We rent inspection drones to power-line and pipeline crews, and they get knocked about. We need a hydrogen fuel-cell quadcopter with a steerable camera that patrols for 45 minutes. It must also lift a 10 kg payload, up to 250 mm tall, on our standard plate: four M5 screws on 132 x 168 mm. I'd love 45 minutes with the payload too. If that can't be done, tell me what we get. If the hydrogen side cuts out, it still needs two minutes of flight to land, payload included. Plan for a hundred a year.

Two people must be able to lift it, so 30 kg at most without payload. With the propellers off it has to fit a van bay 1.1 m wide and 1.1 m long. Our gas supplier's exchange cylinder is fixed: 9 litres, 350 bar, 183 mm diameter, 551 mm long, M18 x 1.5 neck. Crews swap it on site without tools. They also chip blades, so changing one should take a single hand tool. It works outdoors on dusty tracks, in dry weather, up to 35 °C and in 12 m/s of wind.

Build cost should stay under €35,000 each, with tooling spread over the first two years. We have composites lay-up, welding, machining, printing, sheet metal, forming, wiring and final assembly in house. We also have regular suppliers for castings, forgings, rubber and plastic mouldings, extrusions, stampings, circuit boards and flight electronics. Buy what is better bought.

**Design reasoning**

## What 45 minutes and 10 kg ask for

The mass budget is 24.2 kg empty, so 34.2 kg with the payload. That is 335 N, or 84 N per rotor. I size each drive for 140 N, which gives 560 / 335 = 1.67 times the loaded weight for climbing and gusts.

Hover without payload takes about 63 A at 48 V, 3.0 kW. The fuel cell has to carry that alone, since 45 minutes from a battery would defeat the purpose. The battery is meant for peaks, heavy lifts and the emergency landing; with payload it is still too small for the last two.

## Main choices

| Choice | Taken | Alternative | Why it loses |
|---|---|---|---|
| Arms | Fold sideways | Fixed | About 1.27 m across the motors; the bay is 1.1 m |
| Cylinder | Lengthwise inside the frame | Slung under the belly | The payload face is 309 mm above ground; 183 mm less leaves 126 mm for a 250 mm payload |
| Propellers | 880 mm | 700 mm | Hover power goes as 1/diameter: the motors' 60 A becomes 75 A, above the fuel cell's 66 A |
| Decks | Aluminium sheet | Carbon plate | Lighter, but dearer to buy and cut; the cost aim decides |
| Shell | Formed sheet and sintered nylon | Composite lay-up | Lighter, but needs moulds and hand hours for only 100 a year |

The cylinder lies under a nose-hinged hatch, neck forward. The stack stands across the tail, where two fans draw air through it and out behind.

## Arms that pass each other

Each arm is a 40 x 37 mm carbon tube. At peak thrust its worst section, where it leaves the sleeve, sees 140 N x 416 mm = 58 N·m, or 35 MPa on 1,680 mm³.

The fold axes are rolled 20°. Front arms swing back and up, rear arms forward and down, through 120°. The motors end 324 mm apart in height; with upright axes the tubes would meet beside the body.

A lever draws the joint shut with 1.2 kN through a hardened pad on disc springs. Thrust puts 69 N·m on the joint. On the front arms the 20° roll and the motors' 5° lean add up, so sin 25° of it, or 29 N·m, tries to open the fold. Over the 65 mm from hinge to catch that is 0.45 kN. On the rear arms thrust presses the joint shut. The fork and joint faces must take the rest, 62 N·m in front and 66 N·m at the rear, where roll and lean subtract; their stress, and whether the faces gape, is still to be worked out. A sprung bolt locks the lever, because renters will forget to check it. A disc spring brakes the hinge with 10 N·m, against at most about 2.7 N·m from the arm's weight.

## Drives

| Per rotor | Needed | Available |
|---|---|---|
| Torque, hover with payload | 6 x 84/140 = 3.6 N·m; at 27.7 kg, 4.1 at the rear | 4 N·m rated, too little for the rear |
| Torque, peak | 6 N·m | 6 N·m |
| Current, peak | 6 / 0.087 = 69 A | 80 A controller |
| Lower bearing, axial | 140 N thrust + 40 N preload | 6001, about 0.6 kN, a quarter of its static rating |

Drive is direct, so no reducer has to survive rental use. The motors lean 5° about their arms. At 84 N that gives 7.3 N sideways at 0.83 m, 6 N·m of yaw per rotor, on top of 3.6 N·m of reaction torque. That helps to hold a heading in wind.

Each blade turns between hub and cap on one M6 screw. With the screw out, the blade slides out with its sleeve.

## Power from the tail

Sixty-four cells of 160 cm² at 0.5 A/cm² give 80 A at 41 V, 3.3 kW. They use 80 x 64 / (2 x 96,485) x 2.016 = 0.053 g/s of hydrogen, 144 g in 45 minutes. The cylinder holds about 210 g.

The cells lose about 3.1 kW as heat. The fans' 0.11 m³/s carries 122 W/K, so the air leaves about 26 K warmer, and the cells run hotter still. A filter mat ahead of the fins stops coarse track dust.

Keeping 45 minutes with 10 kg aboard needs at least 4.6 kW, and nearer 5 kW if hover power grows with weight to the power 1.5; the first loaded hover must settle it. Even 4.6 kW means about 93 cells: 298 mm of cells plus two 22 mm end plates, 342 mm in a body about 320 mm wide. It would also use the whole cylinder. I size the stack for flight without payload. Heavy lifts then last a minute at most, which stays open: the battery must grow, and you need to say how long a lift you want.

## Frame round the cylinder

Two deck levels stand 50 mm apart. An arm's root moment, 140 N x 554 mm = 78 N·m, becomes 1.5 kN in each deck. Two 10 mm bulkheads carry bending across the body and form two of the cylinder's three saddles. On each side, decks, side wall and webs are bonded into a closed box against twist. Payload posts hang from the bulkheads, so the belly sheet carries none of that load. A 2 mm washer between deck and post lowers each one, so that a flat payload plate clears the battery door's screw heads by 1.35 mm. Without it the heads would stand 0.65 mm below the posts; 1 mm would leave 0.35 mm, less than the folded belly's height can vary.

## Materials and processes

| Pieces | Material | Process and what it asks |
|---|---|---|
| Decks, walls, webs | 6061, 1 to 2 mm | Laser cut; flat, located by tabs |
| Bulkheads, root blocks, knuckles, sleeves | 6061 | Milled; pockets with tool radii |
| Levers, propeller hubs and caps | 7075 | Milled |
| Motor mounts | 6061 | Sawn from an extrusion, then milled; one constant section |
| Controller housings, lids | 6061 | Milled |
| Motor bases, bells | 6061 | Turned, bearing seats in one chucking, then milled |
| Shafts; catch pads | 303; 420 hardened | Turned |
| Belly; cylinder straps | 5052; 301 | Laser cut, then folded; straps also rolled |
| Cowl; hatch, chin panel | ABS; polycarbonate | Vacuum-formed, openings routed or drilled |
| Lower shell, nose panel, tail bezel, fan duct, cylinder stop | PA12 | Sintered; lower shell split to fit the printer |
| Cell plates | Titanium foil, 0.1 mm | Blanked; 6,500 a year pays for the die |
| Cell gaskets | Silicone | Moulded; 6,400 a year |
| Cathode fins | 316 foil | Folded, gold-coated |

Bought: active motor parts, speed controllers, bearings, blades, carbon tubes, cylinder, regulator, battery, converter, fans, flight electronics and gimbal camera.

## Leads and gas

Two supply leads and a signal lead run inside each arm, where a renter cannot snag them once the joint is shut. They lie in waves that give 75 mm as the joint opens. Each exchange cylinder keeps its own regulator and vent pipe, so crews part a 0.5 bar hose and the pressure sensor's lead, but no high-pressure joint. The lead has a push-pull plug at the sensor, since one wired fast would call for a tool. The relief device vents under the chin.

## Building and servicing

The frame is bolted and bonded first, then come boards, belly box, fuel cell and cylinder. Arms are built complete and pinned to their knuckles. Lower shell, legs, upper shell, gimbal and propellers follow. The battery comes out downward through its own door, once any payload is off. For access to the boards, the upper shell lifts off and the cylinder comes out.

## Against the brief

| Target | Verdict |
|---|---|
| 45 minutes with camera | Missed at the 27.7 kg summed below: 63 x (27.7/24.2)^1.5 = 77 A needed, 66 A supplied. Holds at 24.2 kg, to be tested; above about 25 kg hover drains the battery |
| Steerable camera | Met: turns 150° each way, tilts from 30° up to 90° down |
| 10 kg payload | Missed at 27.7 kg: thrust is 1.5 times loaded weight, but the rear drives need 4.1 N·m in hover against 4 rated, so the motors must grow. At 24.2 kg, 1.67 times and 3.7 N·m |
| 45 minutes with payload | Missed: at least 96 A needed, 66 A supplied; 4 of the battery's 5 Ah cover the missing 30 A for 8 minutes, or 38 A for 6. Keeping two minutes for landing leaves one at most, and none at 27.7 kg |
| 250 mm payload, M5 pattern | Met, 59 mm ground clearance |
| Two minutes without hydrogen | Missed with payload. A full battery gives at best 4 Ah x 44.4 V / 4.6 kW = 2.3 minutes, but loaded hover drains it from the start; after a minute or less, under two are left. At 27.7 kg it takes 3.0 x (37.7/24.2)^1.5 = 5.8 kW, so a full one gives 1.8 minutes. Without payload, 3.5 minutes; at 27.7 kg a full battery gives 2.9, but hover draws 11 A from it, so after about 7 minutes the two are missed here too |
| 30 kg empty | To be weighed: 27.7 kg as summed below, and the larger stack, drives and battery come on top |
| 1.1 x 1.1 m folded | Met: about 0.85 x 0.92 m |
| Specified cylinder, no tools | The cylinder fits; the swap is to be tested. Latches, hose coupling and the sensor's plug are meant to open by hand. The hatch latch's knob is only 14 mm across, to pass its seat, so a 32 mm wing is bonded on it for the fingers. Every cylinder needs its own regulator and vent pipe; your gas supplier has yet to be asked for that, and a bare cylinder takes tools |
| Blade change | Met: one M6 screw, one key; spare blades must match in weight, since the rotor is balanced as a whole |
| 35 °C | To be tested; air leaves the stack at about 61 °C, so the cells' own temperature must first be worked out and set against the membrane's limit |
| 12 m/s wind, dust | To be tested, once drag is set against the spare thrust; the vented motors need sealed bearings |
| Rental knocks | Not shown: hard-landing loads on legs, skids and fold joints need a sum, then drop tests |
| 100 a year, €35,000 | Not costed: parts, hours and tooling over the first 200 must be priced before release. Sheet decks, formed and sintered shell and bought drive parts serve it |

Mass is the main risk. Adding up the pieces in aluminium and nylon gives nearer 27.7 kg. That is still under 30 kg but would miss the 45 minutes, and in loaded hover the rear drives would need about 4.1 N·m, just over their rating. Carbon decks can't save the 2.7 kg needed, since the aluminium ones weigh 1.4 kg in all. Before release, the model that follows needs a stack, converter, fans and motors sized for its final weight, at most 30 kg, and a battery that always keeps two minutes of loaded hover for landing. The cells must grow taller, not more: 63 x (30/24.2)^1.5 = 87 A would take about 84 of them, 313 mm with end plates but without the valves, in the 320 mm body. The model still has the smaller stack, converter, fans, motors and battery.

Two smaller trade-offs remain:

- Blade tips pass the tail with about 22 mm to spare.
- The centre of mass lies about 28 mm behind the rotors' middle, so the rear drives work harder; weight must move forward, or the new motors be sized for the rear pair.

design.py (build123d, millimetres) builds the pieces and their assembly, and ends with product, the parts list, where each made piece names the folder of its shop programs. Its other words: bodies: what moves as one, the first standing still; joins: how the copies of a body hold; joints: a tree, each at 0 in the pose drawn; stops: copies that meet at the end of a range; followers: pushed along until they touch; springs: their two ends; cables: drawn only; order: each copy with the way it comes from, and how far; show: about six seconds of the product at work; yearly: how many are made in a year; spec: the ratings, loads, sizes and flows of such a product; drives: what moves each axis; tools: tool points with their payload; balances: it walks, flies, swims or balances. Part 1 of 5:

FILE: design.py
"""Hydrogen fuel-cell quadcopter for inspection patrols. The nose points to +Y, the tail with its two fans to -Y."""

import math
from functools import cache

from build123d import *


# ---- Fasteners
PITCH = {3: 0.5, 4: 0.7, 5: 0.8, 6: 1.0, 10: 1.5}
CLEAR = {3: 3.4, 4: 4.5, 5: 5.5, 6: 6.6}
CLINCH_HOLE = 4.2  # M3 clinch nuts and standoffs
TAPPING_D, TAPPING_PILOT = 2.9, 2.3
GLUE_GAP = 0.1  # on the diameter of a bonded tube
LEAD_IN = 0.5
SPRING_PIN_GRIP = 0.04  # a coiled pin is 0.3 over its hole until it is driven in

# ---- Centre frame
ARM_Z, ARM_ANGLE = 438, 41  # height of the arm axes; their angle to the cross axis
ARM_ORIGIN = (163, 232)  # where an arm's axis leaves its root block
FRAME_H, DECK_T = 50, 2
DECK_TOP = ARM_Z - FRAME_H / 2
DECK_Z = DECK_TOP - DECK_T
UPPER_DECK_Z = ARM_Z + FRAME_H / 2
FRAME_TOP = UPPER_DECK_Z + DECK_T
FRAME_HALF_W, BAY_HALF_W = 187, 80
DECK_TAIL = [(125, -275), (125, -355), (100, -381)]
DECK_NOSE = [(128, 272), (88, 300), (82, 368)]
DECK_WINDOWS = [(0, -310, 190, 90), (0, -127, 156, 52), (0, 127, 156, 52), (0, 181, 150, 36), (0, 0, 72, 92), (0, -197, 72, 44), (0, 330, 24, 24),
                *[(side * x, *rest) for x, *rest in ((68, 0, 24, 124), (101, 0, 24, 124), (69, -207, 22, 72)) for side in (1, -1)]]  # x, y, width, length
UPPER_DECK_WINDOWS = [(118, 137, 46, 60), (118, -137, 46, 60)]  # between the bulkheads it is whole, since the thrust compresses it
WINDOW_R = 8
SIDE_WALL_X, SIDE_WALL_T, SIDE_WALL_HALF = 182.5, 1.5, 202
SIDE_TABS, TAB_L, TAB_PLAY, LEAST_SLOT = (-180, -120, -40, 40, 120, 180), 16, 0.2, 1.5
INTAKE_D, INTAKE_PITCH, INTAKE_ROWS = 11, 15, ((-13, 24), (0, 25), (13, 24))  # height and count; staggered, so that the wall still takes shear
WEB_X, WEB_T, WEB_END = 84, 1, 213  # with the decks and a side wall, the webs close a torsion box on each side of the cylinder
WEB_TABS, END_WEB_TABS = (-62, 0, 62), (105, 150, 195)
WEB_WINDOWS = [(0, -9, 30, 24), (38, -13, 30, 16), (-38, -13, 30, 16)]  # y, height, length, depth
BLOCK_HALF_W, BLOCK_FACE_T, BLOCK_LEG_T, BLOCK_BOSS_R = 32, 8, 3, 5
BLOCK_SCREWS, BLOCK_THREAD = [(x, y) for x in (-5, -37) for y in (-27, 27)], 9.5
BULKHEAD_Y, BULKHEAD_T, BULKHEAD_HALF = 84, 10, 182
BULKHEAD_WINDOWS = [(94, 21, 46, 30), (165, 25, 22, 38)]  # x, height, width, depth
BULKHEAD_SCREW_X = 45
PAYLOAD_X, PAYLOAD_POST, PAYLOAD_STUD, PAYLOAD_THREAD = 66, (8, 100), 10, 12  # four M5 hard points under the belly
PAYLOAD_WASHER = (5.3, 15, 2)  # DIN 7349; lowers the posts past the battery door's screw heads
HARNESS_X, HARNESS_H, HARNESS_SLOT = 24, 9.5, (18, 8)  # two leads run under the saddles; the slots pass a JST PH7 plug

# ---- Fold joint, along the arm from the root block; the hinge lies toward +Y, the latch toward -Y
ARM_D, ARM_BORE, SLEEVE_D, SLEEVE_BORE = 40, 37, 46, 34
FOLD_ROLL, FOLD_RANGE = 20, 120
PILOT_DEPTH, KNUCKLE_PCD, KNUCKLE_BORE, KNUCKLE_ROOM, KNUCKLE_FLOOR_X, KNUCKLE_THREAD = 2, 37, 28, 38, 15, 11.5
LUG_START, JOINT_X, TUBE_START, SLEEVE_END = 32, 64, 68, 138
LUG_FILLET, LUG_FOOT = 5, 25.5
GRIP_X, GRIP_L, GRIP_SLOT, GRIP_SQUEEZE = 2, 8, (14.5, 4.4), 2  # the rubber that holds the arm's leads
HINGE_Y, EYE_R, HINGE_PIN_D = 33, 7, 6
RIB_HALF, FORK_IN, FORK_OUT = 7.5, 8.55, 14.5
BUSH_D, BUSH_FLANGE_D, BUSH_FLANGE_T, BUSH_L = 8, 12, 1, 6
HINGE_SHOULDER, HINGE_THREAD, HINGE_SPRING = 30, 9.5, (6.4, 14, 1.7)  # ISO 7379 and DIN 6796
STOP_PIN_D, STOP_REACH, STOP_EAR_R, BUFFER = 4, 20, 5, (4, 9, 17)  # a rubber sleeve on the pin takes the folded arm
CLOCK_PIN_X, CLOCK_PIN_D, CLOCK_PIN_L = 76, 4, 20
ROOM_CHAMFER, BORE_CHAMFER = 1, 1.5  # where the leads bend as the arm folds
CLAMP_Y, CLAMP_SCREW_Y, CLAMP_SCREWS, SLIT_START, SLIT_W = 34, 29, (118, 131), 108, 3
LATCH_HALF, LATCH_LUG_R, LATCH_RAMP, LATCH_PIN_D = 7, 6, 40, 5
LATCH_PIVOT, CATCH, CATCH_PIN = (48, -31.5), (84, -32.5), (6, 20)  # the catch pin stands 1 mm past centre
PAD_Y, PAD_NOSE, PAD_HEAD, PAD_FLAT_D, PAD_CONE, PAD_TRAVEL = -31, (7.4, 3.5), (8.3, 1.5), 5, 0.6, 0.4  # the sprung pad on which the catch pin rides
CATCH_SPRING, DRAW_SCREW = (3.7, 8, 3.7), (10, 8)  # bore, diameter, fitted length; thread, length
PAD_X = CATCH[0] - CATCH_PIN[0] / 2 - PAD_NOSE[1] - PAD_HEAD[1]
CATCH_LUG_END, CATCH_LUG_FILLET = 79.5, 4.25
LEVER_END, LEVER_CHEEK, LEVER_WEB, LEVER_PLAY, LEVER_HEEL, LEVER_W = 170, 3, 2.7, 0.3, 8, 20.2
LEVER_BLOCK, CHANNEL_R = (SLEEVE_END + 2, 163), 2
BOLT_Y, BOLT_BORE, BOLT_X, BOLT_STROKE, BOLT_PLUG = -30, 5, (135, 149), 3.8, (6, 5)  # the safety bolt in the lever's tip
BOLT_PIN_X, BOLT_PIN = 145.5, (3, 26)
BOLT_SPRING = (4.5, 0.4, LEVER_BLOCK[1] - BOLT_PLUG[1] - BOLT_X[1])  # diameter, wire, fitted length
BOLT_LUG_X, BOLT_RAMP, BOLT_HOLE = 128, 3.6, (5.4, 4)
LEVER_INSIDE = LATCH_PIVOT[1] - LATCH_LUG_R - LEVER_PLAY
LEVER_BACK = LEVER_INSIDE - LEVER_WEB
LATCH_RANGE = round(LATCH_RAMP + math.degrees(math.acos(LATCH_LUG_R / math.hypot(LEVER_HEEL, LATCH_LUG_R + LEVER_PLAY)) - math.atan2(LEVER_HEEL, LATCH_LUG_R + LEVER_PLAY)), 1)
STOP_PIN = tuple(Vector(JOINT_X, HINGE_Y) + Vector(STOP_REACH, EYE_R + BUFFER[1] / 2).rotate(Axis.Z, FOLD_RANGE))[:2]
PIN_HEAD_T, CLIP_T, CLIP_GROOVE_W, PIN_TIP = 1.5, 0.7, 0.75, 1.5
PIN_PLAY, DOWEL_PRESS, CATCH_SEAT_D = 0.04, 0.012, 5.98  # the dowel is m6, and its seat is cut by an undersize reamer
WAVE_GAP, WAVE_PRESS = 0.6, 0.3

# ---- Drive, about the point where the motor's axis crosses the arm's
MOTOR_AT, MOTOR_TILT = 554, 5
TUBE_END = 27
MOUNT_X, MOUNT_PAD_W, MOUNT_PAD_Z = (-44, 48), 34, 23
MOUNT_LUG_W, MOUNT_LUG_Z, MOUNT_SLIT = 12, -31, 2
PINCH_X, PINCH_Z = (-34, -5.5, 23), -26.5
MOUNT_SLOT_X, MOUNT_SLOT = 23.5, (7, 21)
MOUNT_PIN_X, MOUNT_PIN_D, LAMP_SCREW_X = 9, 4, 40
WIRE_HOLE_X, WIRE_HOLE, WIRE_HOLE_R = 35.5, (16, 20), 5
PAD_SCREWS = [(x, y) for x in (-36, 8) for y in (-14, 14)]
HOUSING_X, HOUSING_W, HOUSING_R, HOUSING_WALL, HOUSING_H, LID_T = (-78, 48), 60, 5, 2, 15, 4
LID_SCREWS = [(x, y) for x in (-74, 44) for y in (-26, 26)]
LID_Z = MOUNT_PAD_Z + HOUSING_H
HOOD_X, HOOD_W, HOOD_H, HOOD_WALL, HOOD_CHAMFER = (-76, -55), 44, 8, 3, 2
PHASE_X, PHASE_HOLE, LID_HOLE_D = -38, (-34, 0, 20, 17), 20
ESC_X, ESC_W, ESC_T, ESC_POCKET, ESC_PLUG_L, ESC_EAR = (-66, 12), 42, 8, (-44, -12), (8, 4), (7, 2.5)
ESC_SCREWS = [(x, y) for x in (-48, 6) for y in (-24.3, 24.3)]
MOTOR_Z = LID_Z + LID_T
MOTOR_D, MOTOR_PCD = 104, 40
BASE_D, BASE_FOOT_D, BASE_RIM_Z, BASE_TOP_Z, BASE_SHOULDER_D, BASE_VENTS, BASE_VENT_PCD, BASE_VENT_D = 98, 50, 44, 48, 48, 8, 72, 18
STATOR_D, STATOR_BORE, STATOR_Z, STATOR_H, STATOR_SLOTS, WINDING_H = 96, 34, 52, 16, 36, 3
RING_Z, RING_BORE, MAGNETS, MAGNET_FACE_D, RING_SHRINK = (50.5, 73), 101, 42, 97, 0.08
BEARING_BORE, BEARING_D, BEARING_W, BEARING_RING_D, BEARING_Z = 12, 28, 8, 17, (46, 72)  # 6001 C3
SEAT_PRESS, SEAT_SLIDE, JOURNAL_PRESS = 0.016, 0.01, 0.006  # N7 below, H6 above, and k5
BEARING_SPRING, BLADE_SPRING = (22, 27.5, 0.3), (8.3, 16, 0.4)  # bore, diameter, strip
BEARING_WAVES = 3
BELL_RIM_Z, BELL_TOP_Z, BELL_TOP_D, BELL_HUB_D, BELL_HUB_Z, BELL_SPIGOT = 84, 91, 52, 38, 81, (4, 2)
BELL_VENTS, BELL_VENT_D, BELL_VENT_R, BELL_VENT_Z = 18, 12, 53.6, (74.5, 81)
SHAFT_HEAD_D, SHAFT_HEAD_T = 18, 3
HUB_HALF, HUB_W, HUB_T, HUB_BLOCK_HALF, HUB_GAP, HUB_CAP_T, HUB_CAP_CHAMFER = 57, 30, 6, 26, 8, 4, 1.5
HUB_HOLES, HUB_HOLE_D = [(19, 0), (-19, 0)], 8
HUB_SCREWS = [(x, y) for x in (-10, 10) for y in (-10, 10)]
BLADE_PIVOT, BLADE_EYE_R, BLADE_SHANK, BLADE_BOLT_HOLE, BLADE_SLEEVE_D = 43, 14, 25, 6.1, 8
BLADE_T = HUB_GAP - WAVE_GAP
BLADE_ROWS = [(64, 13, -13, 7, 0), (86, 16, -18, 7, 12), (114, 21, -32, 7, 18), (150, 26, -45, 6, 19), (220, 22, -37, 5, 13), (300, 15, -29, 4, 10),
              (380, 9, -20, 3, 8), (424, 4, -15, 2.5, 7), (440, -3, -10, 1.5, 7)]  # radius, leading edge, trailing edge, thickness, pitch angle
BLADE_RANGE = round(180 - math.degrees(math.atan2(HUB_W / 2, BLADE_PIVOT - HUB_BLOCK_HALF) + math.asin(BLADE_EYE_R / math.hypot(HUB_W / 2, BLADE_PIVOT - HUB_BLOCK_HALF))), 1)
LAMP_D, LAMP_L, LAMP_SPIGOT, LAMP_RIBS, LAMP_MODULE_D = 44, 15, 12, 10, 26
CORNERS = [(1, 1), (1, -1), (-1, -1), (-1, 1)]  # rotors 1 to 4
PROP_ANGLES = [91, 84, 97, 101]

# ---- Landing gear
SKID_X, SKID_Z, SKID_L, GEAR_D, GEAR_BORE = 286, 21, 728, 30, 27
LEG_SPLAY, LEG_L = 21, 378
LEG_TOP_X = SKID_X - (DECK_Z - SKID_Z) * math.tan(math.radians(LEG_SPLAY))
LEG_SPAN = (DECK_Z - SKID_Z) / math.cos(math.radians(LEG_SPLAY))
SOCKET_D, SOCKET_L, SOCKET_FLOOR, SOCKET_BOLT_Z, SOCKET_BOLT_X = 36, 52, 22, 38, 9
TEE_D, TEE_L, TEE_H, TEE_BOLT_Z = 37, 44, 50, 37
CAP_D, CAP_L, CAP_END, CAP_GROOVES, CAP_SQUEEZE = 42, 44, 4, (13, 23, 33), 0.4

# ---- Antenna masts, above the rear arm axes
MAST_AT, MAST_D, MAST_Z, MAST_L = 43, 16, 27, 97
MAST_FOOT_TOP, SEAT_D, SEAT_Z, ANTENNA_D, ANTENNA_L = 44, 26, (111, 135), 24, 45
COAX_HOLE = (-238, 476)
SMA_D, SMA_PITCH, SMA_L, JACK_D, COAX_SLOT = 6.35, 0.706, 7, 10, 3  # 1/4-36 UNS

WALL, RIB_DEPTH, PANEL_GAP, BOND, RIM_BOND = 1.6, 4.5, 0.3, 0.05, 0.1
WAIST_Z, PAN_RIM_Z, SIDE_DRAFT = 484, 408, 3
RIM_Z = WAIST_Z + PANEL_GAP / 2
BODY_ROWS = [(-450, 158, 616, 425, 0.97, 0.63), (-410, 159, 624, 412, 0.95, 0.62), (-340, 161, 638, 387, 0.92, 0.6), (-265, 163, 649, 363, 0.89, 0.56), (-190, 163, 655, 349, 0.86, 0.5),
             (-100, 163, 657, 345, 0.85, 0.47), (0, 163, 652, 345, 0.85, 0.47), (100, 163, 643, 345, 0.85, 0.47), (190, 163, 631, 350, 0.85, 0.47),
             (270, 162, 618, 362, 0.85, 0.47), (335, 161, 607, 380, 0.85, 0.5), (380, 160, 598, 401, 0.85, 0.52), (410, 156, 588, 420, 0.85, 0.55),
             (430, 149, 573, 438, 0.85, 0.6), (443, 139, 553, 453, 0.85, 0.65), (452, 124, 531, 466, 0.85, 0.7), (458, 106, 510, 476, 0.85, 0.75),
             (460, 96, 500, 480, 0.85, 0.8)]  # y, half width, top, bottom, fullness above and below
SEAM_Y = 150  # each side of the lower shell is three lengths that fit the printer
ARM_GAP_Y, LIP_T, SILL_X, SILL_WALL, TONGUE_X, TONGUE_H = 266, 3, 163, 2.5, (157.5, 159.5), 8
LIP_SCREW_X, LIP_SCREW_Y = 174, (-168, -115, 115, 168)
PAN_SCREW_X, PAN_SCREW_Y, PAN_BOSS_FLOOR = 119, (-347, -170, -45, 45, 170, 262), 3
TAB_X, TAB_Y, TAB_Z, TAB_PAD_T = 155.5, -403, 470, 4
TAIL_Y, BEZEL_Y, BEZEL_CHAMFER = -455, -410, 8
BEZEL_FACE = [(138, 421), (144, 427), (144, 500), (144, 606), (140, 615)]
BEZEL_FRONT = [(141, 410), (148, 420), (161, 500), (161, 596), (147, 627)]
BEZEL_NOTCH_HALF, BEZEL_NOTCH_Z = 98, (441, 602)
FAN_OPENING = [(105, 471), (123, 490), (123, 566), (105, 586)]
BEZEL_SEAM = (0.8, 0.5)
NOSE_LIP_Y, NOSE_LIP_Z, NOSE_LIP_T = 270, (474, 492), 2.5
PANEL_HALF, LEDGE_HALF, OPENING_HALF, OPENING_R = 112, 106.5, 108, 6
HATCH_REAR_Y, HATCH_FRONT_Z, NOSE_PANEL_Z = -193, 564, 508
OPENING_REAR_Y, OPENING_Z = HATCH_REAR_Y + 6, NOSE_PANEL_Z + 4
HATCH_SLOT_X, HATCH_SLOT_Y, HATCH_SLOT = 70, -164, (22, 6)
HATCH_AXIS, HATCH_KNUCKLE_X, HATCH_KNUCKLE_R, HATCH_RANGE, HATCH_FINGER = (443, 553), (50, 100), 5.5, 100, (16, 18, 5)
HATCH_PIN_D, HATCH_PIN_L, HATCH_BARREL, HATCH_LUG_W = 5, 14, (7, 57), 16  # a friction hinge in each knuckle
HATCH_RIB_X, HATCH_RIB_T, HATCH_RIB_EDGE, HATCH_FORK = 88, 2, ((-180, 648), (425, 565)), (7, 2.6, 30)  # the ends of a rib's lower edge; its fork's width, slot and lap
LIFTER, LIFTER_Z, LIFTER_STROKE, LIFTER_SPRING = (27, -190), 653.35, 9, (7, 0.6, 20)  # the head's underside; diameter, wire, fitted length
LIFTER_BOSS_D, LIFTER_SINK, LIFTER_FLOOR = 11, 1.5, 3
LATCH_Y, LATCH_BLOCK, LATCH_BLOCK_Z, LATCH_SCREW_X = -211, (114, 32), (646, 658), 14
LATCH_NOTCH = (104, LATCH_Y - 12)  # width, rear edge
LATCH_WING = (32, 18, 10)  # length, width, height above the seat
CAM_Z, CAM_T, CAM_L, KEEPER_W, KEEPER_RAMP = 639, 2, 37, 30, (9, 1.5)
FPV_Z, FPV_FLOOR_Y, FPV_WINDOW, FPV_LENS_D = 534, 437, 40, 14

# ---- Belly box
BELLY_HALF, BELLY_FLOOR_HALF, BELLY_Z, BELLY_CHAMFER = 106, 80, 313, 38
BELLY_Y, BELLY_T, BELLY_BEND_R, BELLY_CAP_T, BELLY_RIM = (-381, 218), 0.8, 2, 2, 14
BELLY_KNEE_Z = BELLY_Z + (BELLY_HALF - BELLY_FLOOR_HALF) * math.tan(math.radians(BELLY_CHAMFER))
BELLY_FLOOR = BELLY_Z + BELLY_T
BELLY_SCREW_IN, BELLY_SCREW_Z, BELLY_TOP_SCREW_X = 9, ((345, 398), (341, 357)), 60  # rear and front, all clear of the shell
BELLY_WINDOWS, BELLY_WINDOW_Z, BELLY_WINDOW = (-205, -95, 15, 125), 384, (90, 34)
LEDGE_W, LEDGE_H, LEDGE_L, BELLY_SEAM_X, BUTTON_Z, BUTTON_D = 122, 33, 24, 72, 329, 19
VENT_X, VENT_Z, VENT_SLOT = range(-78, 79, 12), 338, (7, 26)
BATTERY, BATTERY_Y, BATTERY_PLAY, CAGE_WALL = (92, 150, 50), 118, 3, 2
BATTERY_PAD, BATTERY_PAD_Y, BATTERY_PAD_SQUEEZE = (92, 40, 5), 52, 1.5
BATTERY_SOCKET, BATTERY_SOCKET_Y, BATTERY_STRAP, BATTERY_STRAP_Y = (30, 40, 15), -26, (20, 1.2), 14
BATTERY_Z, BATTERY_BAY = BELLY_Z + BATTERY_PAD[2] - BATTERY_PAD_SQUEEZE, (BATTERY[0] + BATTERY_PLAY, BATTERY[1] + BATTERY_PLAY)
CAGE_COLLAR = 1  # keeps the battery off the sheet's cut edge
BAY_OPENING = tuple(size + 2 * CAGE_COLLAR + 0.4 for size in BATTERY_BAY)
DOOR, DOOR_T, BAY_R, CAGE_BAR = (118, 164), 1, 1, 34  # the battery comes out downward
CAGE_SCREWS = [(x, y) for x in (-53.5, 53.5) for y in (-55, 55)]
CONVERTER, CONVERTER_Y = (100, 140, 32), -45
CONVERTER_SCREWS = [(x, y) for x in (-42, 42) for y in (-60, 60)]
SWITCH, SWITCH_Y, SWITCH_SCREWS = (60, 80, 20), -255, [(0, -32), (0, 32)]

# ---- Fuel cell; a plate's X runs with the air, its Y upward
STACK_Y, STACK_Z, CELLS = -314.5, 519, 64
PLATE, MEA, ANODE, FIN_H = (120, 186, 0.1), (120, 156, 0.3), (111, 144, 0.8), 2  # a cell: plate, anode paper with the gasket round it, membrane, cathode fin
CELL_PITCH = PLATE[2] + ANODE[2] + MEA[2] + FIN_H
FIN_T, FIN_PITCH, FIN_WALLS = 0.05, 1.5, 105
GAS_GROOVES, GAS_PITCH, GAS_GROOVE = 14, 8, (2, 0.4)
BEAD, BEAD_W, BEAD_SQUEEZE, COLLAR_W, COLLAR_SQUEEZE, TUNNEL = (118, 155), 3, 0.15, 2.8, 0.4, (1.5, 0.4)
GASKET_T, GASKET_SQUEEZE = 0.5, 0.06
STACK_SLIDE = 3  # slots take up the scatter of the stack's length
PORT_Y, PORT = 84, (20, 6)
RODS, ROD_L, ROD_SLEEVE_D, ROD_EAR_D, ROD_SPRING = [(x, y) for x in (-46, 46) for y in (-86, 86)], 262, 6, 10, (4.3, 9, 6.8)
CELLS_HALF = (CELLS * CELL_PITCH + PLATE[2]) / 2
COLLECTOR_T, INSULATOR_T, COLLECTOR_TAB = 0.6, 1, (24, 12)
COLLECTOR_X = CELLS_HALF + GASKET_T - GASKET_SQUEEZE + COLLECTOR_T
END_X = COLLECTOR_X + INSULATOR_T
END_T, END_RIM_T, END_FLOOR, END_RIB, END_RIB_HALF, END_LAND = 22, 12, 2, 4, 73, (8, 26)
END_MID_X, END_RIM_X = END_X + END_T / 2, END_X + END_RIM_T / 2
END_H, END_FOOT_X, END_FOOT_W = 2 * (STACK_Z - DECK_TOP), 16, 44
DUCT_SCREW_Y, FILTER_SCREW_Y, STAY_SCREW_Y, VALVE_THREAD, VALVE_SEAL = 86, 24, 40, 10, (10.7, 16, 1.5)
HOSE_D, HOSE_GRIP = 6, 10  # every port is a push-in fitting for 6 x 4 hose
STAY_T, STAY_W, STAY_EDGE = 2, 22, 7
FILTER, FILTER_WALL, PURGE_HOLE = (207, MEA[1], 7), 2, (-135, -362)  # the mat is longer than the cells, so that all of them breathe
FAN_X, FAN_Z, FAN_Y, FAN, FAN_HOLES, FAN_HUB_D = 63, 525, -409, (120, 38), 105, 62
FAN_SCREWS = [(x * FAN_HOLES / 2, y * FAN_HOLES / 2) for x, y in CORNERS]
DUCT_FLANGE_T = 2.5

# ---- Cylinder
CYLINDER_D, CYLINDER_L, CYLINDER_Y, CYLINDER_Z, CYLINDER_DOME, NECK_D, NECK_L = 183, 551, -183, 524, 62, 34, 30
PAD_T, PAD_SQUEEZE, SADDLE_HALF_ANGLE = 2, 0.2, 46
SADDLE_R = CYLINDER_D / 2 + PAD_T - PAD_SQUEEZE
STRAP_T, STRAP_W, STRAP_BEND_R, STRAP_ANGLE, STRAP_FOOT_X, STRAP_SCREW_X, STRAP_WASHER = 0.5, 20, 2, 82, 110, 102, (4.3, 12, 1.6)  # DIN 7349
STRAP_LATCH_ANGLE, LINER_ANGLES = 20, (5, 81)
PIPE_D, PIPE_BORE, PIPE_END_Z, PIPE_THREAD = 8, 6, 392, 7  # leads the relief device overboard
RELIEF_AT, RELIEF_REACH = 16, 28
PIPE_Y = CYLINDER_Y + CYLINDER_L + RELIEF_AT
BOW_Z, BOW_T, BOW, BOW_SCREW_X, BOW_SCREW_Y = (482, 500), 3, (90, 61.5), 101, (192, 208)  # a bow round the cylinder's front dome
CRADLE_Y, CRADLE_HALF, CRADLE_T, CRADLE_SCREW_X = 236, 72, 12, 48

# ---- Electronics
BOARD_T, BOARD_CORNER, STANDOFF_L = 1.6, 3, 8
BOARD_Z = DECK_Z + STANDOFF_L
POWER_BOARD, POWER_HOLES = (110, 130), [(x * 46, y * 58) for x, y in CORNERS]
CONTROL_BOARD, CONTROL_Y, CONTROL_HOLES = (110, 76), -201, [(x * 49, y * 32) for x, y in CORNERS]
PLUG_X, ARM_PLUG_Y, SIGNAL_PLUG_Y, XT60_PITCH, XT90_PITCH = 36, 33, 48, 7.2, 10.9
PLUG_PIN_X = PLUG_X + 4
TERMINAL_X, TERMINAL_Y, TERMINAL_BLOCK, TERMINAL_PINS = 44, 9, (13, 13, 10), (5, 2.54, 1.5)  # pins in a row, pitch, hole
FAN_PLUG_X, VALVE_PLUG_X, SENSOR_PLUG_X, SENSOR_PLUG_Y = 16, 34, 30, -21
AUTOPILOT, AUTOPILOT_Y = (72, 46, 17), 274
RADIO, RADIO_X, RADIO_Y = (44, 54, 14), 55, 333
AERIAL, AERIAL_AT = (12, 38, 1), (153.5, 331, 462)  # one inside each nylon nose cheek

# ---- Gimbal
GIMBAL_Y, GIMBAL_Z, BALL_D = 330, 252, 66
DAMPER_PLATE_Z, DAMPER_PLATE_T, DAMPER_GAP, DAMPER_HOLE, DAMPER_PLATE_BORE = 347, 2, 13, 8, 24
DAMPERS = [(x * 56, y * 42) for x, y in CORNERS]
GIMBAL_SCREWS = [(x * 20, y * 20) for x, y in CORNERS]
GIMBAL_BASE_SCREWS = [(20, 0), (0, 20), (-20, 0), (0, -20)]
TOP_PLATE_Z = DAMPER_PLATE_Z + DAMPER_PLATE_T + DAMPER_GAP
POST_D, POST_L, GIMBAL_LEAD_HOLE = 8, DECK_Z - TOP_PLATE_Z - DAMPER_PLATE_T, 14

X, Y, Z = Vector(1, 0, 0), Vector(0, 1, 0), Vector(0, 0, 1)
CUT, KEEP = Mode.SUBTRACT, Mode.INTERSECT
UPRIGHT = (Align.CENTER, Align.CENTER, Align.MIN)
FAR = 800


# ---- Features that many pieces share
def block(x0, x1, y0, y1, z0, z1, mode=Mode.ADD):
    with Locations(((x0 + x1) / 2, (y0 + y1) / 2, (z0 + z1) / 2)):
        Box(abs(x1 - x0), abs(y1 - y0), abs(z1 - z0), mode=mode)


def rounds(d, starts, way, length, mode=Mode.ADD):
    """Cylinders that run from each start along the way."""
    with Locations(*[Plane(start, z_dir=way).location for start in starts]):
        Cylinder(d / 2, length, align=UPRIGHT, mode=mode)


def holes(d, starts, way, depth):
    rounds(d, starts, way, depth, CUT)


def lead_in(d, start, way, width=LEAD_IN):
    """Chamfers the mouth of a bore that runs from start along the way."""
    with Locations(Plane(start, z_dir=way).location):
        Cone(d / 2 + width, d / 2, width, align=UPRIGHT, mode=CUT)


def tapped(size, starts, way, depth):
    """Blind threads, drilled three pitches deeper."""
    holes(size, starts, way, depth)
    holes(size - PITCH[size], starts, way, depth + 3 * PITCH[size])


def at_z(points, z):
    return [(x, y, z) for x, y in points]


def both_sides(half):
    """A whole outline from its half on the +X side."""
    return [*half, *[(-x, y) for x, y in reversed(half)]]


def outline(plane, points):
    with BuildSketch(plane) as sketch:
        Polygon(*points, align=None)
    return sketch.sketch


def prism(plane, points, height, mode=Mode.ADD):
    extrude(outline(plane, points), height, dir=plane.z_dir, mode=mode)


def turned(points, mode=Mode.ADD):
    """Revolves (radius, z) points about Z."""
    revolve(outline(Plane.XZ, points), Axis.Z, mode=mode)


def pads(plane, rows, radius):
    """Rounded rectangles from rows of x, y, width, length."""
    with BuildSketch(plane) as sketch:
        for x, y, width, length in rows:
            with Locations((x, y)):
                RectangleRounded(width, length, radius)
    return sketch.sketch


def slots(plane, centres, length, width, rotation=0):
    with BuildSketch(plane) as sketch:
        with Locations(*centres):
            SlotOverall(length, width, rotation=rotation)
    return sketch.sketch


def circle_points(diameter, count, first=0):
    return [tuple(Vector(diameter / 2, 0).rotate(Axis.Z, first + 360 * k / count))[:2] for k in range(count)]


def side_plane(y):
    """The X-Z plane at y, its normal toward the tail."""
    return Plane.XZ.offset(-y)


def arm_point(along, across):
    """Plan position of a point on the front right root block."""
    return tuple(Vector(*ARM_ORIGIN) + Vector(along, across).rotate(Axis.Z, ARM_ANGLE))[:2]


FRAME_CORNER = (FRAME_HALF_W, ARM_ORIGIN[1] - (FRAME_HALF_W - ARM_ORIGIN[0]) / math.tan(math.radians(ARM_ANGLE)))
BLOCK_HOLES = [arm_point(*point) for point in BLOCK_SCREWS]
SOCKET_BOLTS = [LEG_TOP_X - SOCKET_BOLT_X, LEG_TOP_X + SOCKET_BOLT_X]
BELLY_SCREW_Y = (BELLY_Y[0] + BELLY_SCREW_IN, BELLY_Y[1] - BELLY_SCREW_IN)
PAN_SCREWS = [(side * PAN_SCREW_X, y) for y in PAN_SCREW_Y for side in (1, -1)]
LIP_SCREWS = [(side * LIP_SCREW_X, y) for y in LIP_SCREW_Y for side in (1, -1)]
CHIN_SCREWS = [(x, GIMBAL_Y + y) for x, y in GIMBAL_SCREWS]
STACK_FEET = [(x * END_RIM_X, STACK_Y + y * END_FOOT_X) for x, y in CORNERS]
STAY_AT = (BLOCK_HOLES[-1][0], -BLOCK_HOLES[-1][1])
STAY_REACH, STAY_SCREW_Z = STAY_AT[1] - STACK_Y - PLATE[0] / 2, STACK_Z - STAY_SCREW_Y - FRAME_TOP
STAY_SLOT = round(2 * (STAY_AT[0] - END_MID_X) + CLEAR[4] + STACK_SLIDE)
PAYLOAD_POSTS = [(x * PAYLOAD_X, y * BULKHEAD_Y) for x, y in CORNERS]
BOW_SCREWS = [(side * BOW_SCREW_X, y) for y in BOW_SCREW_Y for side in (1, -1)]
STANDOFFS = [*POWER_HOLES, *[(x, CONTROL_Y + y) for x, y in CONTROL_HOLES]]


# ---- Centre frame
def wall_slots(sides):
    """For the tabs of the side walls and webs, which are bonded in."""
    for x, t, tabs in ((SIDE_WALL_X, SIDE_WALL_T, SIDE_TABS), (WEB_X, WEB_T, (*WEB_TABS, *END_WEB_TABS, *[-y for y in END_WEB_TABS]))):
        with Locations(*[(side * (x + t / 2), y) for side in sides for y in tabs]):
            Box(max(t + TAB_PLAY, LEAST_SLOT), TAB_L + TAB_PLAY, 3 * DECK_T, mode=CUT)


def make_lower_deck():
    front = [FRAME_CORNER, arm_point(0, BLOCK_HALF_W)]
    with BuildPart() as deck:
        prism(Plane.XY, both_sides([*reversed(DECK_TAIL), *[(x, -y) for x, y in reversed(front)], *front, *DECK_NOSE]), DECK_T)
        extrude(pads(Plane.XY, DECK_WINDOWS, WINDOW_R), DECK_T, mode=CUT)
        wall_slots((1, -1))
        m4 = [(sx * x, sy * y) for sx, sy in CORNERS for x, y in [*BLOCK_HOLES, (BULKHEAD_SCREW_X, BULKHEAD_Y)]]
        holes(CLEAR[4], m4, Z, DECK_T)
        extrude(slots(Plane.XY, STACK_FEET, CLEAR[4] + STACK_SLIDE, CLEAR[4]), DECK_T, mode=CUT)
        holes(CLEAR[5], [(sx * x, sy * BULKHEAD_Y) for sx, sy in CORNERS for x in (*SOCKET_BOLTS, PAYLOAD_X)], Z, DECK_T)
        holes(CLINCH_HOLE, PAN_SCREWS + CHIN_SCREWS + STANDOFFS, Z, DECK_T)
        holes(CLEAR[3], [(side * x, y) for side in (1, -1) for x, y in [(CRADLE_SCREW_X, CRADLE_Y), *[(BELLY_TOP_SCREW_X, y) for y in BELLY_SCREW_Y]]], Z, DECK_T)
    return deck.part


def make_upper_deck():
    front = [FRAME_CORNER, arm_point(0, BLOCK_HALF_W), arm_point(BLOCK_SCREWS[-1][0] - 7, BLOCK_HALF_W), (BAY_HALF_W, WEB_END + 2)]
    with BuildPart() as deck:
        prism(Plane.XY, [*front, *[(x, -y) for x, y in reversed(front)]], DECK_T)
        extrude(pads(Plane.XY, UPPER_DECK_WINDOWS, WINDOW_R), DECK_T, mode=CUT)
        wall_slots((1,))
        holes(CLEAR[4], [(x, end * y) for end in (1, -1) for x, y in [*BLOCK_HOLES, (STRAP_SCREW_X, BULKHEAD_Y)]], Z, DECK_T)
        holes(CLEAR[5], [(x, end * BULKHEAD_Y) for end in (1, -1) for x in SOCKET_BOLTS], Z, DECK_T)
        holes(CLINCH_HOLE, [*[(LIP_SCREW_X, y) for y in LIP_SCREW_Y], *[(BOW_SCREW_X, end * y) for y in BOW_SCREW_Y for end in (1, -1)]], Z, DECK_T)
    return deck.part


def wall_outline(start, end, tabs):
    """A strip that stands between the decks, from start to end along the body."""
    with BuildSketch() as strip:
        with Locations(((start + end) / 2, 0)):
            Rectangle(end - start, FRAME_H)
        with Locations(*[(y, 0) for y in tabs]):
            Rectangle(TAB_L, FRAME_H + 2 * (DECK_T - TAB_PLAY))
    return strip.sketch


def make_side_wall():
    with BuildPart() as wall:
        extrude(wall_outline(-SIDE_WALL_HALF, SIDE_WALL_HALF, SIDE_TABS), SIDE_WALL_T)
        holes(INTAKE_D, [((k - (count - 1) / 2) * INTAKE_PITCH, z) for z, count in INTAKE_ROWS for k in range(count)], Z, SIDE_WALL_T)
    return wall.part


def make_middle_web():
    """Between the bulkheads, with windows for the power board's leads."""
    half = BULKHEAD_Y - BULKHEAD_T / 2 - TAB_PLAY
    with BuildPart() as web:
        extrude(wall_outline(-half, half, WEB_TABS), WEB_T)
        extrude(pads(Plane.XY, WEB_WINDOWS, 4), WEB_T, mode=CUT)
    return web.part


def make_end_web():
    with BuildPart() as web:
        extrude(wall_outline(BULKHEAD_Y + BULKHEAD_T / 2 + TAB_PLAY, WEB_END, END_WEB_TABS), WEB_T)
    return web.part


BULKHEAD_THREADS = [(4, [(side * BULKHEAD_SCREW_X, 0, 0) for side in (1, -1)], Y, 9.5), (4, [(side * STRAP_SCREW_X, FRAME_H, 0) for side in (1, -1)], -Y, 8),
                    (5, [(side * PAYLOAD_X, 0, 0) for side in (1, -1)], Y, PAYLOAD_STUD)]  # size, mouths, way, depth
HARNESS_HOLES = [(side * HARNESS_X, HARNESS_H) for side in (1, -1)]


def make_bulkhead():
    """Carries the arms' bending across the body, and is the cylinder's saddle. Y points up."""
    with BuildPart() as bulkhead:
        with BuildSketch():
            Rectangle(2 * BULKHEAD_HALF, FRAME_H, align=(Align.CENTER, Align.MIN))
            with Locations((0, CYLINDER_Z - DECK_TOP)):
                Circle(SADDLE_R, mode=CUT)
        extrude(amount=BULKHEAD_T / 2, both=True)
        extrude(pads(Plane.XY, [(side * x, *rest) for x, *rest in BULKHEAD_WINDOWS for side in (1, -1)], 6), BULKHEAD_T, both=True, mode=CUT)
        extrude(slots(Plane.XY, HARNESS_HOLES, *HARNESS_SLOT), BULKHEAD_T, both=True, mode=CUT)
        holes(CLEAR[5], [(side * x, 0, 0) for x in SOCKET_BOLTS for side in (1, -1)], Y, FRAME_H)
        for row in BULKHEAD_THREADS:
            tapped(*row)
    return bulkhead.part


def make_harness_grommet():
    """Split, so that it goes on a lead that has its plugs."""
    oval = lambda z, more: slots(Plane.XY.offset(z), [(0, 0)], HARNESS_SLOT[0] + 2 * more, HARNESS_SLOT[1] + 2 * more)
    with BuildPart() as grommet:
        extrude(oval(0, 0), BULKHEAD_T)
        for z in (-1, BULKHEAD_T):
            extrude(oval(z, 1.5), 1)
        holes(5, [(0, 0, -1)], Z, BULKHEAD_T + 2)
    return grommet.part


def make_payload_post():
    flats, length = PAYLOAD_POST
    with BuildPart() as post:
        with BuildSketch():
            RegularPolygon(flats / 2, 6, major_radius=False)
        extrude(amount=-length)
        rounds(5, [(0, 0)], Z, PAYLOAD_STUD)
        holes(5, [(0, 0, -length)], Z, PAYLOAD_THREAD)
    return post.part


KNUCKLE_HOLES = circle_points(KNUCKLE_PCD, 4, 45)
ROLLED_HOLES = [point for roll in (FOLD_ROLL, -FOLD_ROLL) for point in circle_points(KNUCKLE_PCD, 4, 45 + roll)]


def make_root_block():
    """Stands between the decks. Its two hole patterns roll the knuckle either way."""
    (near, _), (far, boss_y) = BLOCK_SCREWS[0], BLOCK_SCREWS[-1]
    with BuildPart() as root:
        with BuildSketch() as plan:
            with Locations((-BLOCK_FACE_T / 2, 0)):
                Rectangle(BLOCK_FACE_T, 2 * boss_y)
            with Locations(*[((near + far) / 2, side * (BLOCK_HALF_W - BLOCK_LEG_T / 2)) for side in (1, -1)]):
                Rectangle(near - far, BLOCK_LEG_T)
            with Locations(*BLOCK_SCREWS):
                Circle(BLOCK_BOSS_R)
            fillet([v for v in plan.vertices() if abs(abs(v.Y) - BLOCK_HALF_W + BLOCK_LEG_T) < 0.01 or abs(v.X + BLOCK_FACE_T) < 0.01], LUG_FILLET + 0.5)
        extrude(amount=FRAME_H / 2, both=True)
        holes(SLEEVE_D + 0.1, [(0, 0, 0)], -X, PILOT_DEPTH)
        lead_in(SLEEVE_D + 0.1, (0, 0, 0), -X)
        holes(KNUCKLE_BORE, [(0, 0, 0)], -X, BLOCK_FACE_T)
        holes(CLEAR[4], [(0, y, z) for y, z in ROLLED_HOLES], -X, BLOCK_FACE_T)
        for way in (1, -1):
            tapped(4, at_z(BLOCK_SCREWS, way * FRAME_H / 2), Z * -way, BLOCK_THREAD)
    return root.part


# ---- Fold joint
def lugged_ring(x, lugs):
    """Section across the arm at x: the sleeve with lugs (outer y, from z, to z), filleted into it."""
    with BuildSketch(Plane.YZ.offset(x)) as section:
        Circle(SLEEVE_D / 2)
        for y, z0, z1 in lugs:
            with Locations((y / 2, (z0 + z1) / 2)):
                Rectangle(abs(y), z1 - z0)
        fillet([v for v in section.vertices() if abs(math.hypot(v.X, v.Y) - SLEEVE_D / 2) < 0.01 and abs(v.Y) > 1], LUG_FILLET)
    return section.sketch


def hinge_plan(way, tail):
    """Plan of a hinge lug whose eye stands out past the joint face toward way; tail: the corners behind the eye."""
    corner = EYE_R * math.tan(math.radians(22.5))
    tangent = Vector(JOINT_X, HINGE_Y) + Vector(way, -1).normalized() * EYE_R
    with BuildSketch() as plan:
        with BuildLine():
            ThreePointArc(tangent, (JOINT_X + way * EYE_R, HINGE_Y), (JOINT_X, HINGE_Y + EYE_R))
            Polyline((JOINT_X, HINGE_Y + EYE_R), *tail, (tail[-1][0], 0), (JOINT_X, 0), (JOINT_X, HINGE_Y - EYE_R), (JOINT_X + way * corner, HINGE_Y - EYE_R), tangent)
        make_face()
    return plan.sketch


def make_knuckle():
    """The fold joint's fixed half: fork with the ears for the stop, latch lug, and the flange that is screwed to the root block."""
    top, pivot, stop = STOP_PIN[1] + STOP_EAR_R + 1, Vector(*LATCH_PIVOT), Vector(*STOP_PIN)
    ramp = pivot + Vector(0, -LATCH_LUG_R).rotate(Axis.Z, -LATCH_RAMP)
    ramp_foot = (LUG_START, ramp.Y + (ramp.X - LUG_START) * math.tan(math.radians(LATCH_RAMP)))
    ear = [tuple(stop + Vector(0, STOP_EAR_R).rotate(Axis.Z, angle))[:2] for angle in (-30, 70)]
    with BuildPart() as knuckle:
        extrude(lugged_ring(LUG_START, [(top, FORK_IN, FORK_OUT), (top, -FORK_OUT, -FORK_IN), (-top, -LATCH_HALF, LATCH_HALF)]), JOINT_X + EYE_R - LUG_START)
        with BuildSketch() as latch:
            with BuildLine():
                RadiusArc(ramp, pivot - Y * LATCH_LUG_R, -LATCH_LUG_R)
                Polyline(pivot - Y * LATCH_LUG_R, (JOINT_X, pivot.Y - LATCH_LUG_R), (JOINT_X, 0), (LUG_START, 0), ramp_foot, ramp)
            make_face()
            add(hinge_plan(1, [*ear, (LUG_START, LUG_FOOT + 2)]))
            with Locations(STOP_PIN):
                Circle(STOP_EAR_R)
        extrude(amount=SLEEVE_D, both=True, mode=KEEP)
        rounds(SLEEVE_D, [(-PILOT_DEPTH, 0, 0)], X, LUG_START + PILOT_DEPTH)
        chamfer(knuckle.faces().sort_by(Axis.X)[0].edges(), LEAD_IN)
        holes(KNUCKLE_BORE, [(-PILOT_DEPTH, 0, 0)], X, JOINT_X)
        holes(KNUCKLE_ROOM, [(JOINT_X, 0, 0)], -X, JOINT_X - KNUCKLE_FLOOR_X)
        lead_in(KNUCKLE_ROOM, (JOINT_X, 0, 0), -X, ROOM_CHAMFER)
        tapped(4, [(-PILOT_DEPTH, y, z) for y, z in KNUCKLE_HOLES], X, KNUCKLE_THREAD)
        for d, point in ((HINGE_PIN_D, (JOINT_X, HINGE_Y)), (STOP_PIN_D, STOP_PIN), (LATCH_PIN_D, LATCH_PIVOT)):
            holes(d, [(*point, -SLEEVE_D / 2)], Z, SLEEVE_D)
        for way in MAST_WAYS:
            holes(4, [X * MAST_AT], way, SLEEVE_D / 2 + 1)
    return knuckle.part


MAST_WAYS = [Z.rotate(Axis.X, FOLD_ROLL), Z.rotate(Axis.X, 180 - FOLD_ROLL)]  # upright on the right and on the left


def make_lead_grip():
    with BuildPart() as grip:
        Cylinder((KNUCKLE_BORE + GRIP_SQUEEZE) / 2, GRIP_L, align=UPRIGHT)
        chamfer(grip.edges().filter_by(GeomType.CIRCLE), 1)
        extrude(slots(Plane.XY, [(0, 0)], *GRIP_SLOT), GRIP_L, mode=CUT)
    return grip.part


PAD_BORE, PAD_SHOULDER_X = DRAW_SCREW[0] - PITCH[DRAW_SCREW[0]], PAD_X + PAD_HEAD[1] + PAD_TRAVEL
DRAW_THREAD_X = PAD_X - CATCH_SPRING[2] + 1.5 * PITCH[DRAW_SCREW[0]]


def make_arm_sleeve():
    """The fold joint's moving half, slit and screwed shut on the arm tube. One lug holds the catch pad; the other, with its ramp, takes the safety bolt."""
    top, outer, mouth = HINGE_Y + EYE_R, LEVER_INSIDE + LEVER_PLAY, (JOINT_X, PAD_Y, 0)
    with BuildPart() as sleeve:
        extrude(lugged_ring(JOINT_X - EYE_R, [(top, -RIB_HALF, RIB_HALF), (-top, -LATCH_HALF, LATCH_HALF)]), SLEEVE_END - JOINT_X + EYE_R)
        with BuildSketch() as plan:
            Polygon((JOINT_X, 0), (JOINT_X, LEVER_INSIDE), (CATCH_LUG_END, LEVER_INSIDE), (CATCH_LUG_END, -LUG_FOOT), (BOLT_LUG_X, -LUG_FOOT), (BOLT_LUG_X, outer),
                    (SLEEVE_END - BOLT_RAMP, outer), (SLEEVE_END, outer + BOLT_RAMP), (SLEEVE_END, 0), align=None)
            for x, radius in ((CATCH_LUG_END, CATCH_LUG_FILLET), (BOLT_LUG_X, 2 * CATCH_LUG_FILLET)):
                fillet(plan.vertices().sort_by_distance((x, -LUG_FOOT))[0], radius)
            add(hinge_plan(-1, [(JOINT_X + STOP_REACH + 6, top), (SLIT_START, CLAMP_Y), (SLEEVE_END, CLAMP_Y)]))
        extrude(amount=SLEEVE_D, both=True, mode=KEEP)
        holes(ARM_D + GLUE_GAP, [(SLEEVE_END, 0, 0)], -X, SLEEVE_END - TUBE_START)
        lead_in(ARM_D + GLUE_GAP, (SLEEVE_END, 0, 0), -X)
        holes(SLEEVE_BORE, [(JOINT_X, 0, 0)], X, TUBE_START - JOINT_X)
        lead_in(SLEEVE_BORE, (JOINT_X, 0, 0), X, BORE_CHAMFER)
        extrude(slots(Plane.XZ, [(SLEEVE_END, 0)], 2 * (SLEEVE_END - SLIT_START), SLIT_W), -top, mode=CUT)
        holes(BUSH_D, [(JOINT_X, HINGE_Y, -RIB_HALF)], Z, 2 * RIB_HALF)
        holes(CLOCK_PIN_D, [(CLOCK_PIN_X, 0, 0)], Y, top)
        for d, end in ((DRAW_SCREW[0], DRAW_THREAD_X), (PAD_BORE, PAD_SHOULDER_X), (PAD_NOSE[0] + 0.1, CATCH[0])):
            holes(d, [mouth], X, end - JOINT_X)
        holes(BOLT_HOLE[0], [(SLEEVE_END, BOLT_Y, 0)], -X, BOLT_HOLE[1])
        holes(CLEAR[4], [(x, CLAMP_SCREW_Y, 0) for x in CLAMP_SCREWS], Z, RIB_HALF)
        holes(4, [(x, CLAMP_SCREW_Y, 0) for x in CLAMP_SCREWS], -Z, RIB_HALF)
    return sleeve.part


BOLT_SLOT = (BOLT_PIN_X + BOLT_STROKE / 2, BOLT_Y)
BOLT_PLUG_THREAD = BOLT_PLUG[1] + 2

def make_latch_lever():
    """A channel that draws the catch pin in line with its pivot; its solid tip houses the safety bolt."""
    pivot, (block_start, block_end) = Vector(*LATCH_PIVOT), LEVER_BLOCK
    inner, heel = pivot.Y + LATCH_LUG_R, pivot.X - LEVER_HEEL
    nose = pivot + Vector(-LATCH_LUG_R, 0).rotate(Axis.Z, -15)
    with BuildPart() as lever:
        with BuildSketch() as plan:
            with BuildLine():
                RadiusArc(nose, (pivot.X, inner), LATCH_LUG_R)
                Polyline((pivot.X, inner), (block_end, inner), (block_end, LEVER_INSIDE), (LEVER_END, LEVER_INSIDE), (LEVER_END, LEVER_BACK), (heel, LEVER_BACK), (heel, LEVER_INSIDE), nose)
            make_face()
            fillet(plan.vertices().sort_by_distance((block_end, LEVER_INSIDE))[0], 3.5)
            add(slots(Plane.XY, [BOLT_SLOT], BOLT_PIN[0] + BOLT_STROKE, BOLT_PIN[0] + 0.2), mode=CUT)
        extrude(amount=LEVER_W / 2, both=True)
        extrude(pads(side_plane(0), [(0, 0, 2 * block_start, LEVER_W - 2 * LEVER_CHEEK)], CHANNEL_R), -LEVER_INSIDE, mode=CUT)
        for d, point in ((LATCH_PIN_D, LATCH_PIVOT), (CATCH_SEAT_D, CATCH)):
            holes(d, [(*point, -LEVER_W / 2)], Z, LEVER_W)
        holes(BOLT_BORE, [(block_end, BOLT_Y, 0)], -X, block_end - block_start)
        holes(BOLT_PLUG[0], [(block_end, BOLT_Y, 0)], -X, BOLT_PLUG_THREAD)
    return lever.part


PAD_TOP = PAD_HEAD[1] + PAD_NOSE[1]
PAD_PROFILE = [(PAD_FLAT_D / 2, PAD_TOP), (PAD_NOSE[0] / 2, PAD_TOP - PAD_CONE), (PAD_NOSE[0] / 2, PAD_HEAD[1]), (PAD_HEAD[0] / 2, PAD_HEAD[1]), (PAD_HEAD[0] / 2, 0)]


def make_catch_pad():
    """Hardened. The catch pin rides up its cone and presses it 0.4 into its disc springs, which then draw the joint with 1.2 kN."""
    with BuildPart() as pad:
        turned([(0, PAD_TOP), *PAD_PROFILE, (0, 0)])
    return pad.part


BOLT_L, BOLT_R = BOLT_X[1] - BOLT_X[0], BOLT_BORE / 2 - 0.05


def make_safety_bolt():
    """Snaps into the sleeve as the lever shuts, and is drawn back by the ends of its cross pin."""
    with BuildPart() as bolt:
        turned([(0, 0), (BOLT_R - LEAD_IN, 0), (BOLT_R, LEAD_IN), (BOLT_R, BOLT_L), (0, BOLT_L)])
        holes(BOLT_PIN[0], [(-BOLT_BORE, 0, BOLT_PIN_X - BOLT_X[0])], X, 2 * BOLT_BORE)
    return bolt.part


def make_coil(d, wire, length):
    with BuildPart() as spring:
        add(make_ring(d - 2 * wire, d, length))
    return spring.part


def make_safety_spring():
    return make_coil(*BOLT_SPRING)


def clevis_profile(d, grip):
    """Head above z = 0; the groove takes a DIN 6799 clip."""
    r, groove, end = (d - PIN_PLAY) / 2, (d - 1) / 2, -grip - CLIP_GROOVE_W - PIN_TIP
    return [(0, PIN_HEAD_T), (d / 2 + 1.5, PIN_HEAD_T), (d / 2 + 1.5, 0), (r, 0), (r, -grip), (groove, -grip), (groove, -grip - CLIP_GROOVE_W),
            (r, -grip - CLIP_GROOVE_W), (r, end + 0.4), (r - 0.4, end), (0, end)]


LATCH_GRIP = LEVER_W + 0.05


def make_hinge_pin():
    """ISO 7379. Its nut presses a disc spring on the fork, whose ears then brake the bushes' flanges with 10 N m, or 20 N at the motor."""
    r, end = (HINGE_PIN_D - PIN_PLAY) / 2, -HINGE_SHOULDER - HINGE_THREAD
    with BuildPart() as pin:
        turned([(0, 4.5), (4.6, 4.5), (5, 4.1), (5, 0), (r, 0), (r, -HINGE_SHOULDER), (2.5, -HINGE_SHOULDER), (2.5, end + 0.6), (1.9, end), (0, end)])
        with BuildSketch(Plane.XY.offset(4.5)):
            RegularPolygon(1.5, 6, major_radius=False)
        extrude(amount=-2.5, mode=CUT)
    return pin.part


def make_clevis_pin(grip):
    with BuildPart() as pin:
        turned(clevis_profile(LATCH_PIN_D, grip))
    return pin.part


def make_hinge_bush():
    bore, flange, seat = HINGE_PIN_D / 2, BUSH_FLANGE_D / 2, BUSH_D / 2 + 0.01
    with BuildPart() as bush:
        turned([(bore + 0.3, BUSH_FLANGE_T), (flange - LEAD_IN, BUSH_FLANGE_T), (flange, BUSH_FLANGE_T - LEAD_IN), (flange, 0), (seat, 0), (seat, LEAD_IN - BUSH_L), (seat - 0.3, -BUSH_L),
                (bore, -BUSH_L), (bore, BUSH_FLANGE_T - 0.3)])
    return bush.part


def make_tube(d, bore, length, cross_holes=()):
    """Roll-wrapped carbon tube along Z, supplied cut and drilled; cross_holes: (diameter, z), along Y."""
    with BuildPart() as tube:
        with BuildSketch():
            Circle(d / 2)
            Circle(bore / 2, mode=CUT)
        extrude(amount=length)
        for hole, z in cross_holes:
            holes(hole, [(0, -d / 2, z)], Y, d)
    return tube.part


ARM_L = MOTOR_AT + TUBE_END - TUBE_START


def fold_roll(sx, sy):
    """Front arms fold back and upward, rear arms forward and downward."""
    return 180 - sy * FOLD_ROLL if sx * sy > 0 else sy * FOLD_ROLL


def make_arm_tube():
    """The hole at its tip clocks the motor mount. At its root each corner has its own hole for the sleeve's pin, which sets the motor's lean."""
    with BuildPart() as tube:
        add(make_tube(ARM_D, ARM_BORE, ARM_L, [(MOUNT_PIN_D, ARM_L - TUBE_END + MOUNT_PIN_X)]))
        for sx, sy in CORNERS:
            holes(CLOCK_PIN_D, [(0, 0, CLOCK_PIN_X - TUBE_START)], Y.rotate(Axis.Z, fold_roll(sx, sy) - sx * sy * MOTOR_TILT), ARM_D)
    return tube.part


# ---- Motor mount, speed controller and lamp
def mount_section(x):
    with BuildSketch(Plane.YZ.offset(x)) as section:
        Circle(SLEEVE_D / 2)
        Rectangle(MOUNT_PAD_W, MOUNT_PAD_Z + 1, align=(Align.CENTER, Align.MIN))
        Rectangle(MOUNT_LUG_W, -MOUNT_LUG_Z, align=(Align.CENTER, Align.MAX))
        Circle((ARM_D + GLUE_GAP) / 2, mode=CUT)
    return section.sketch
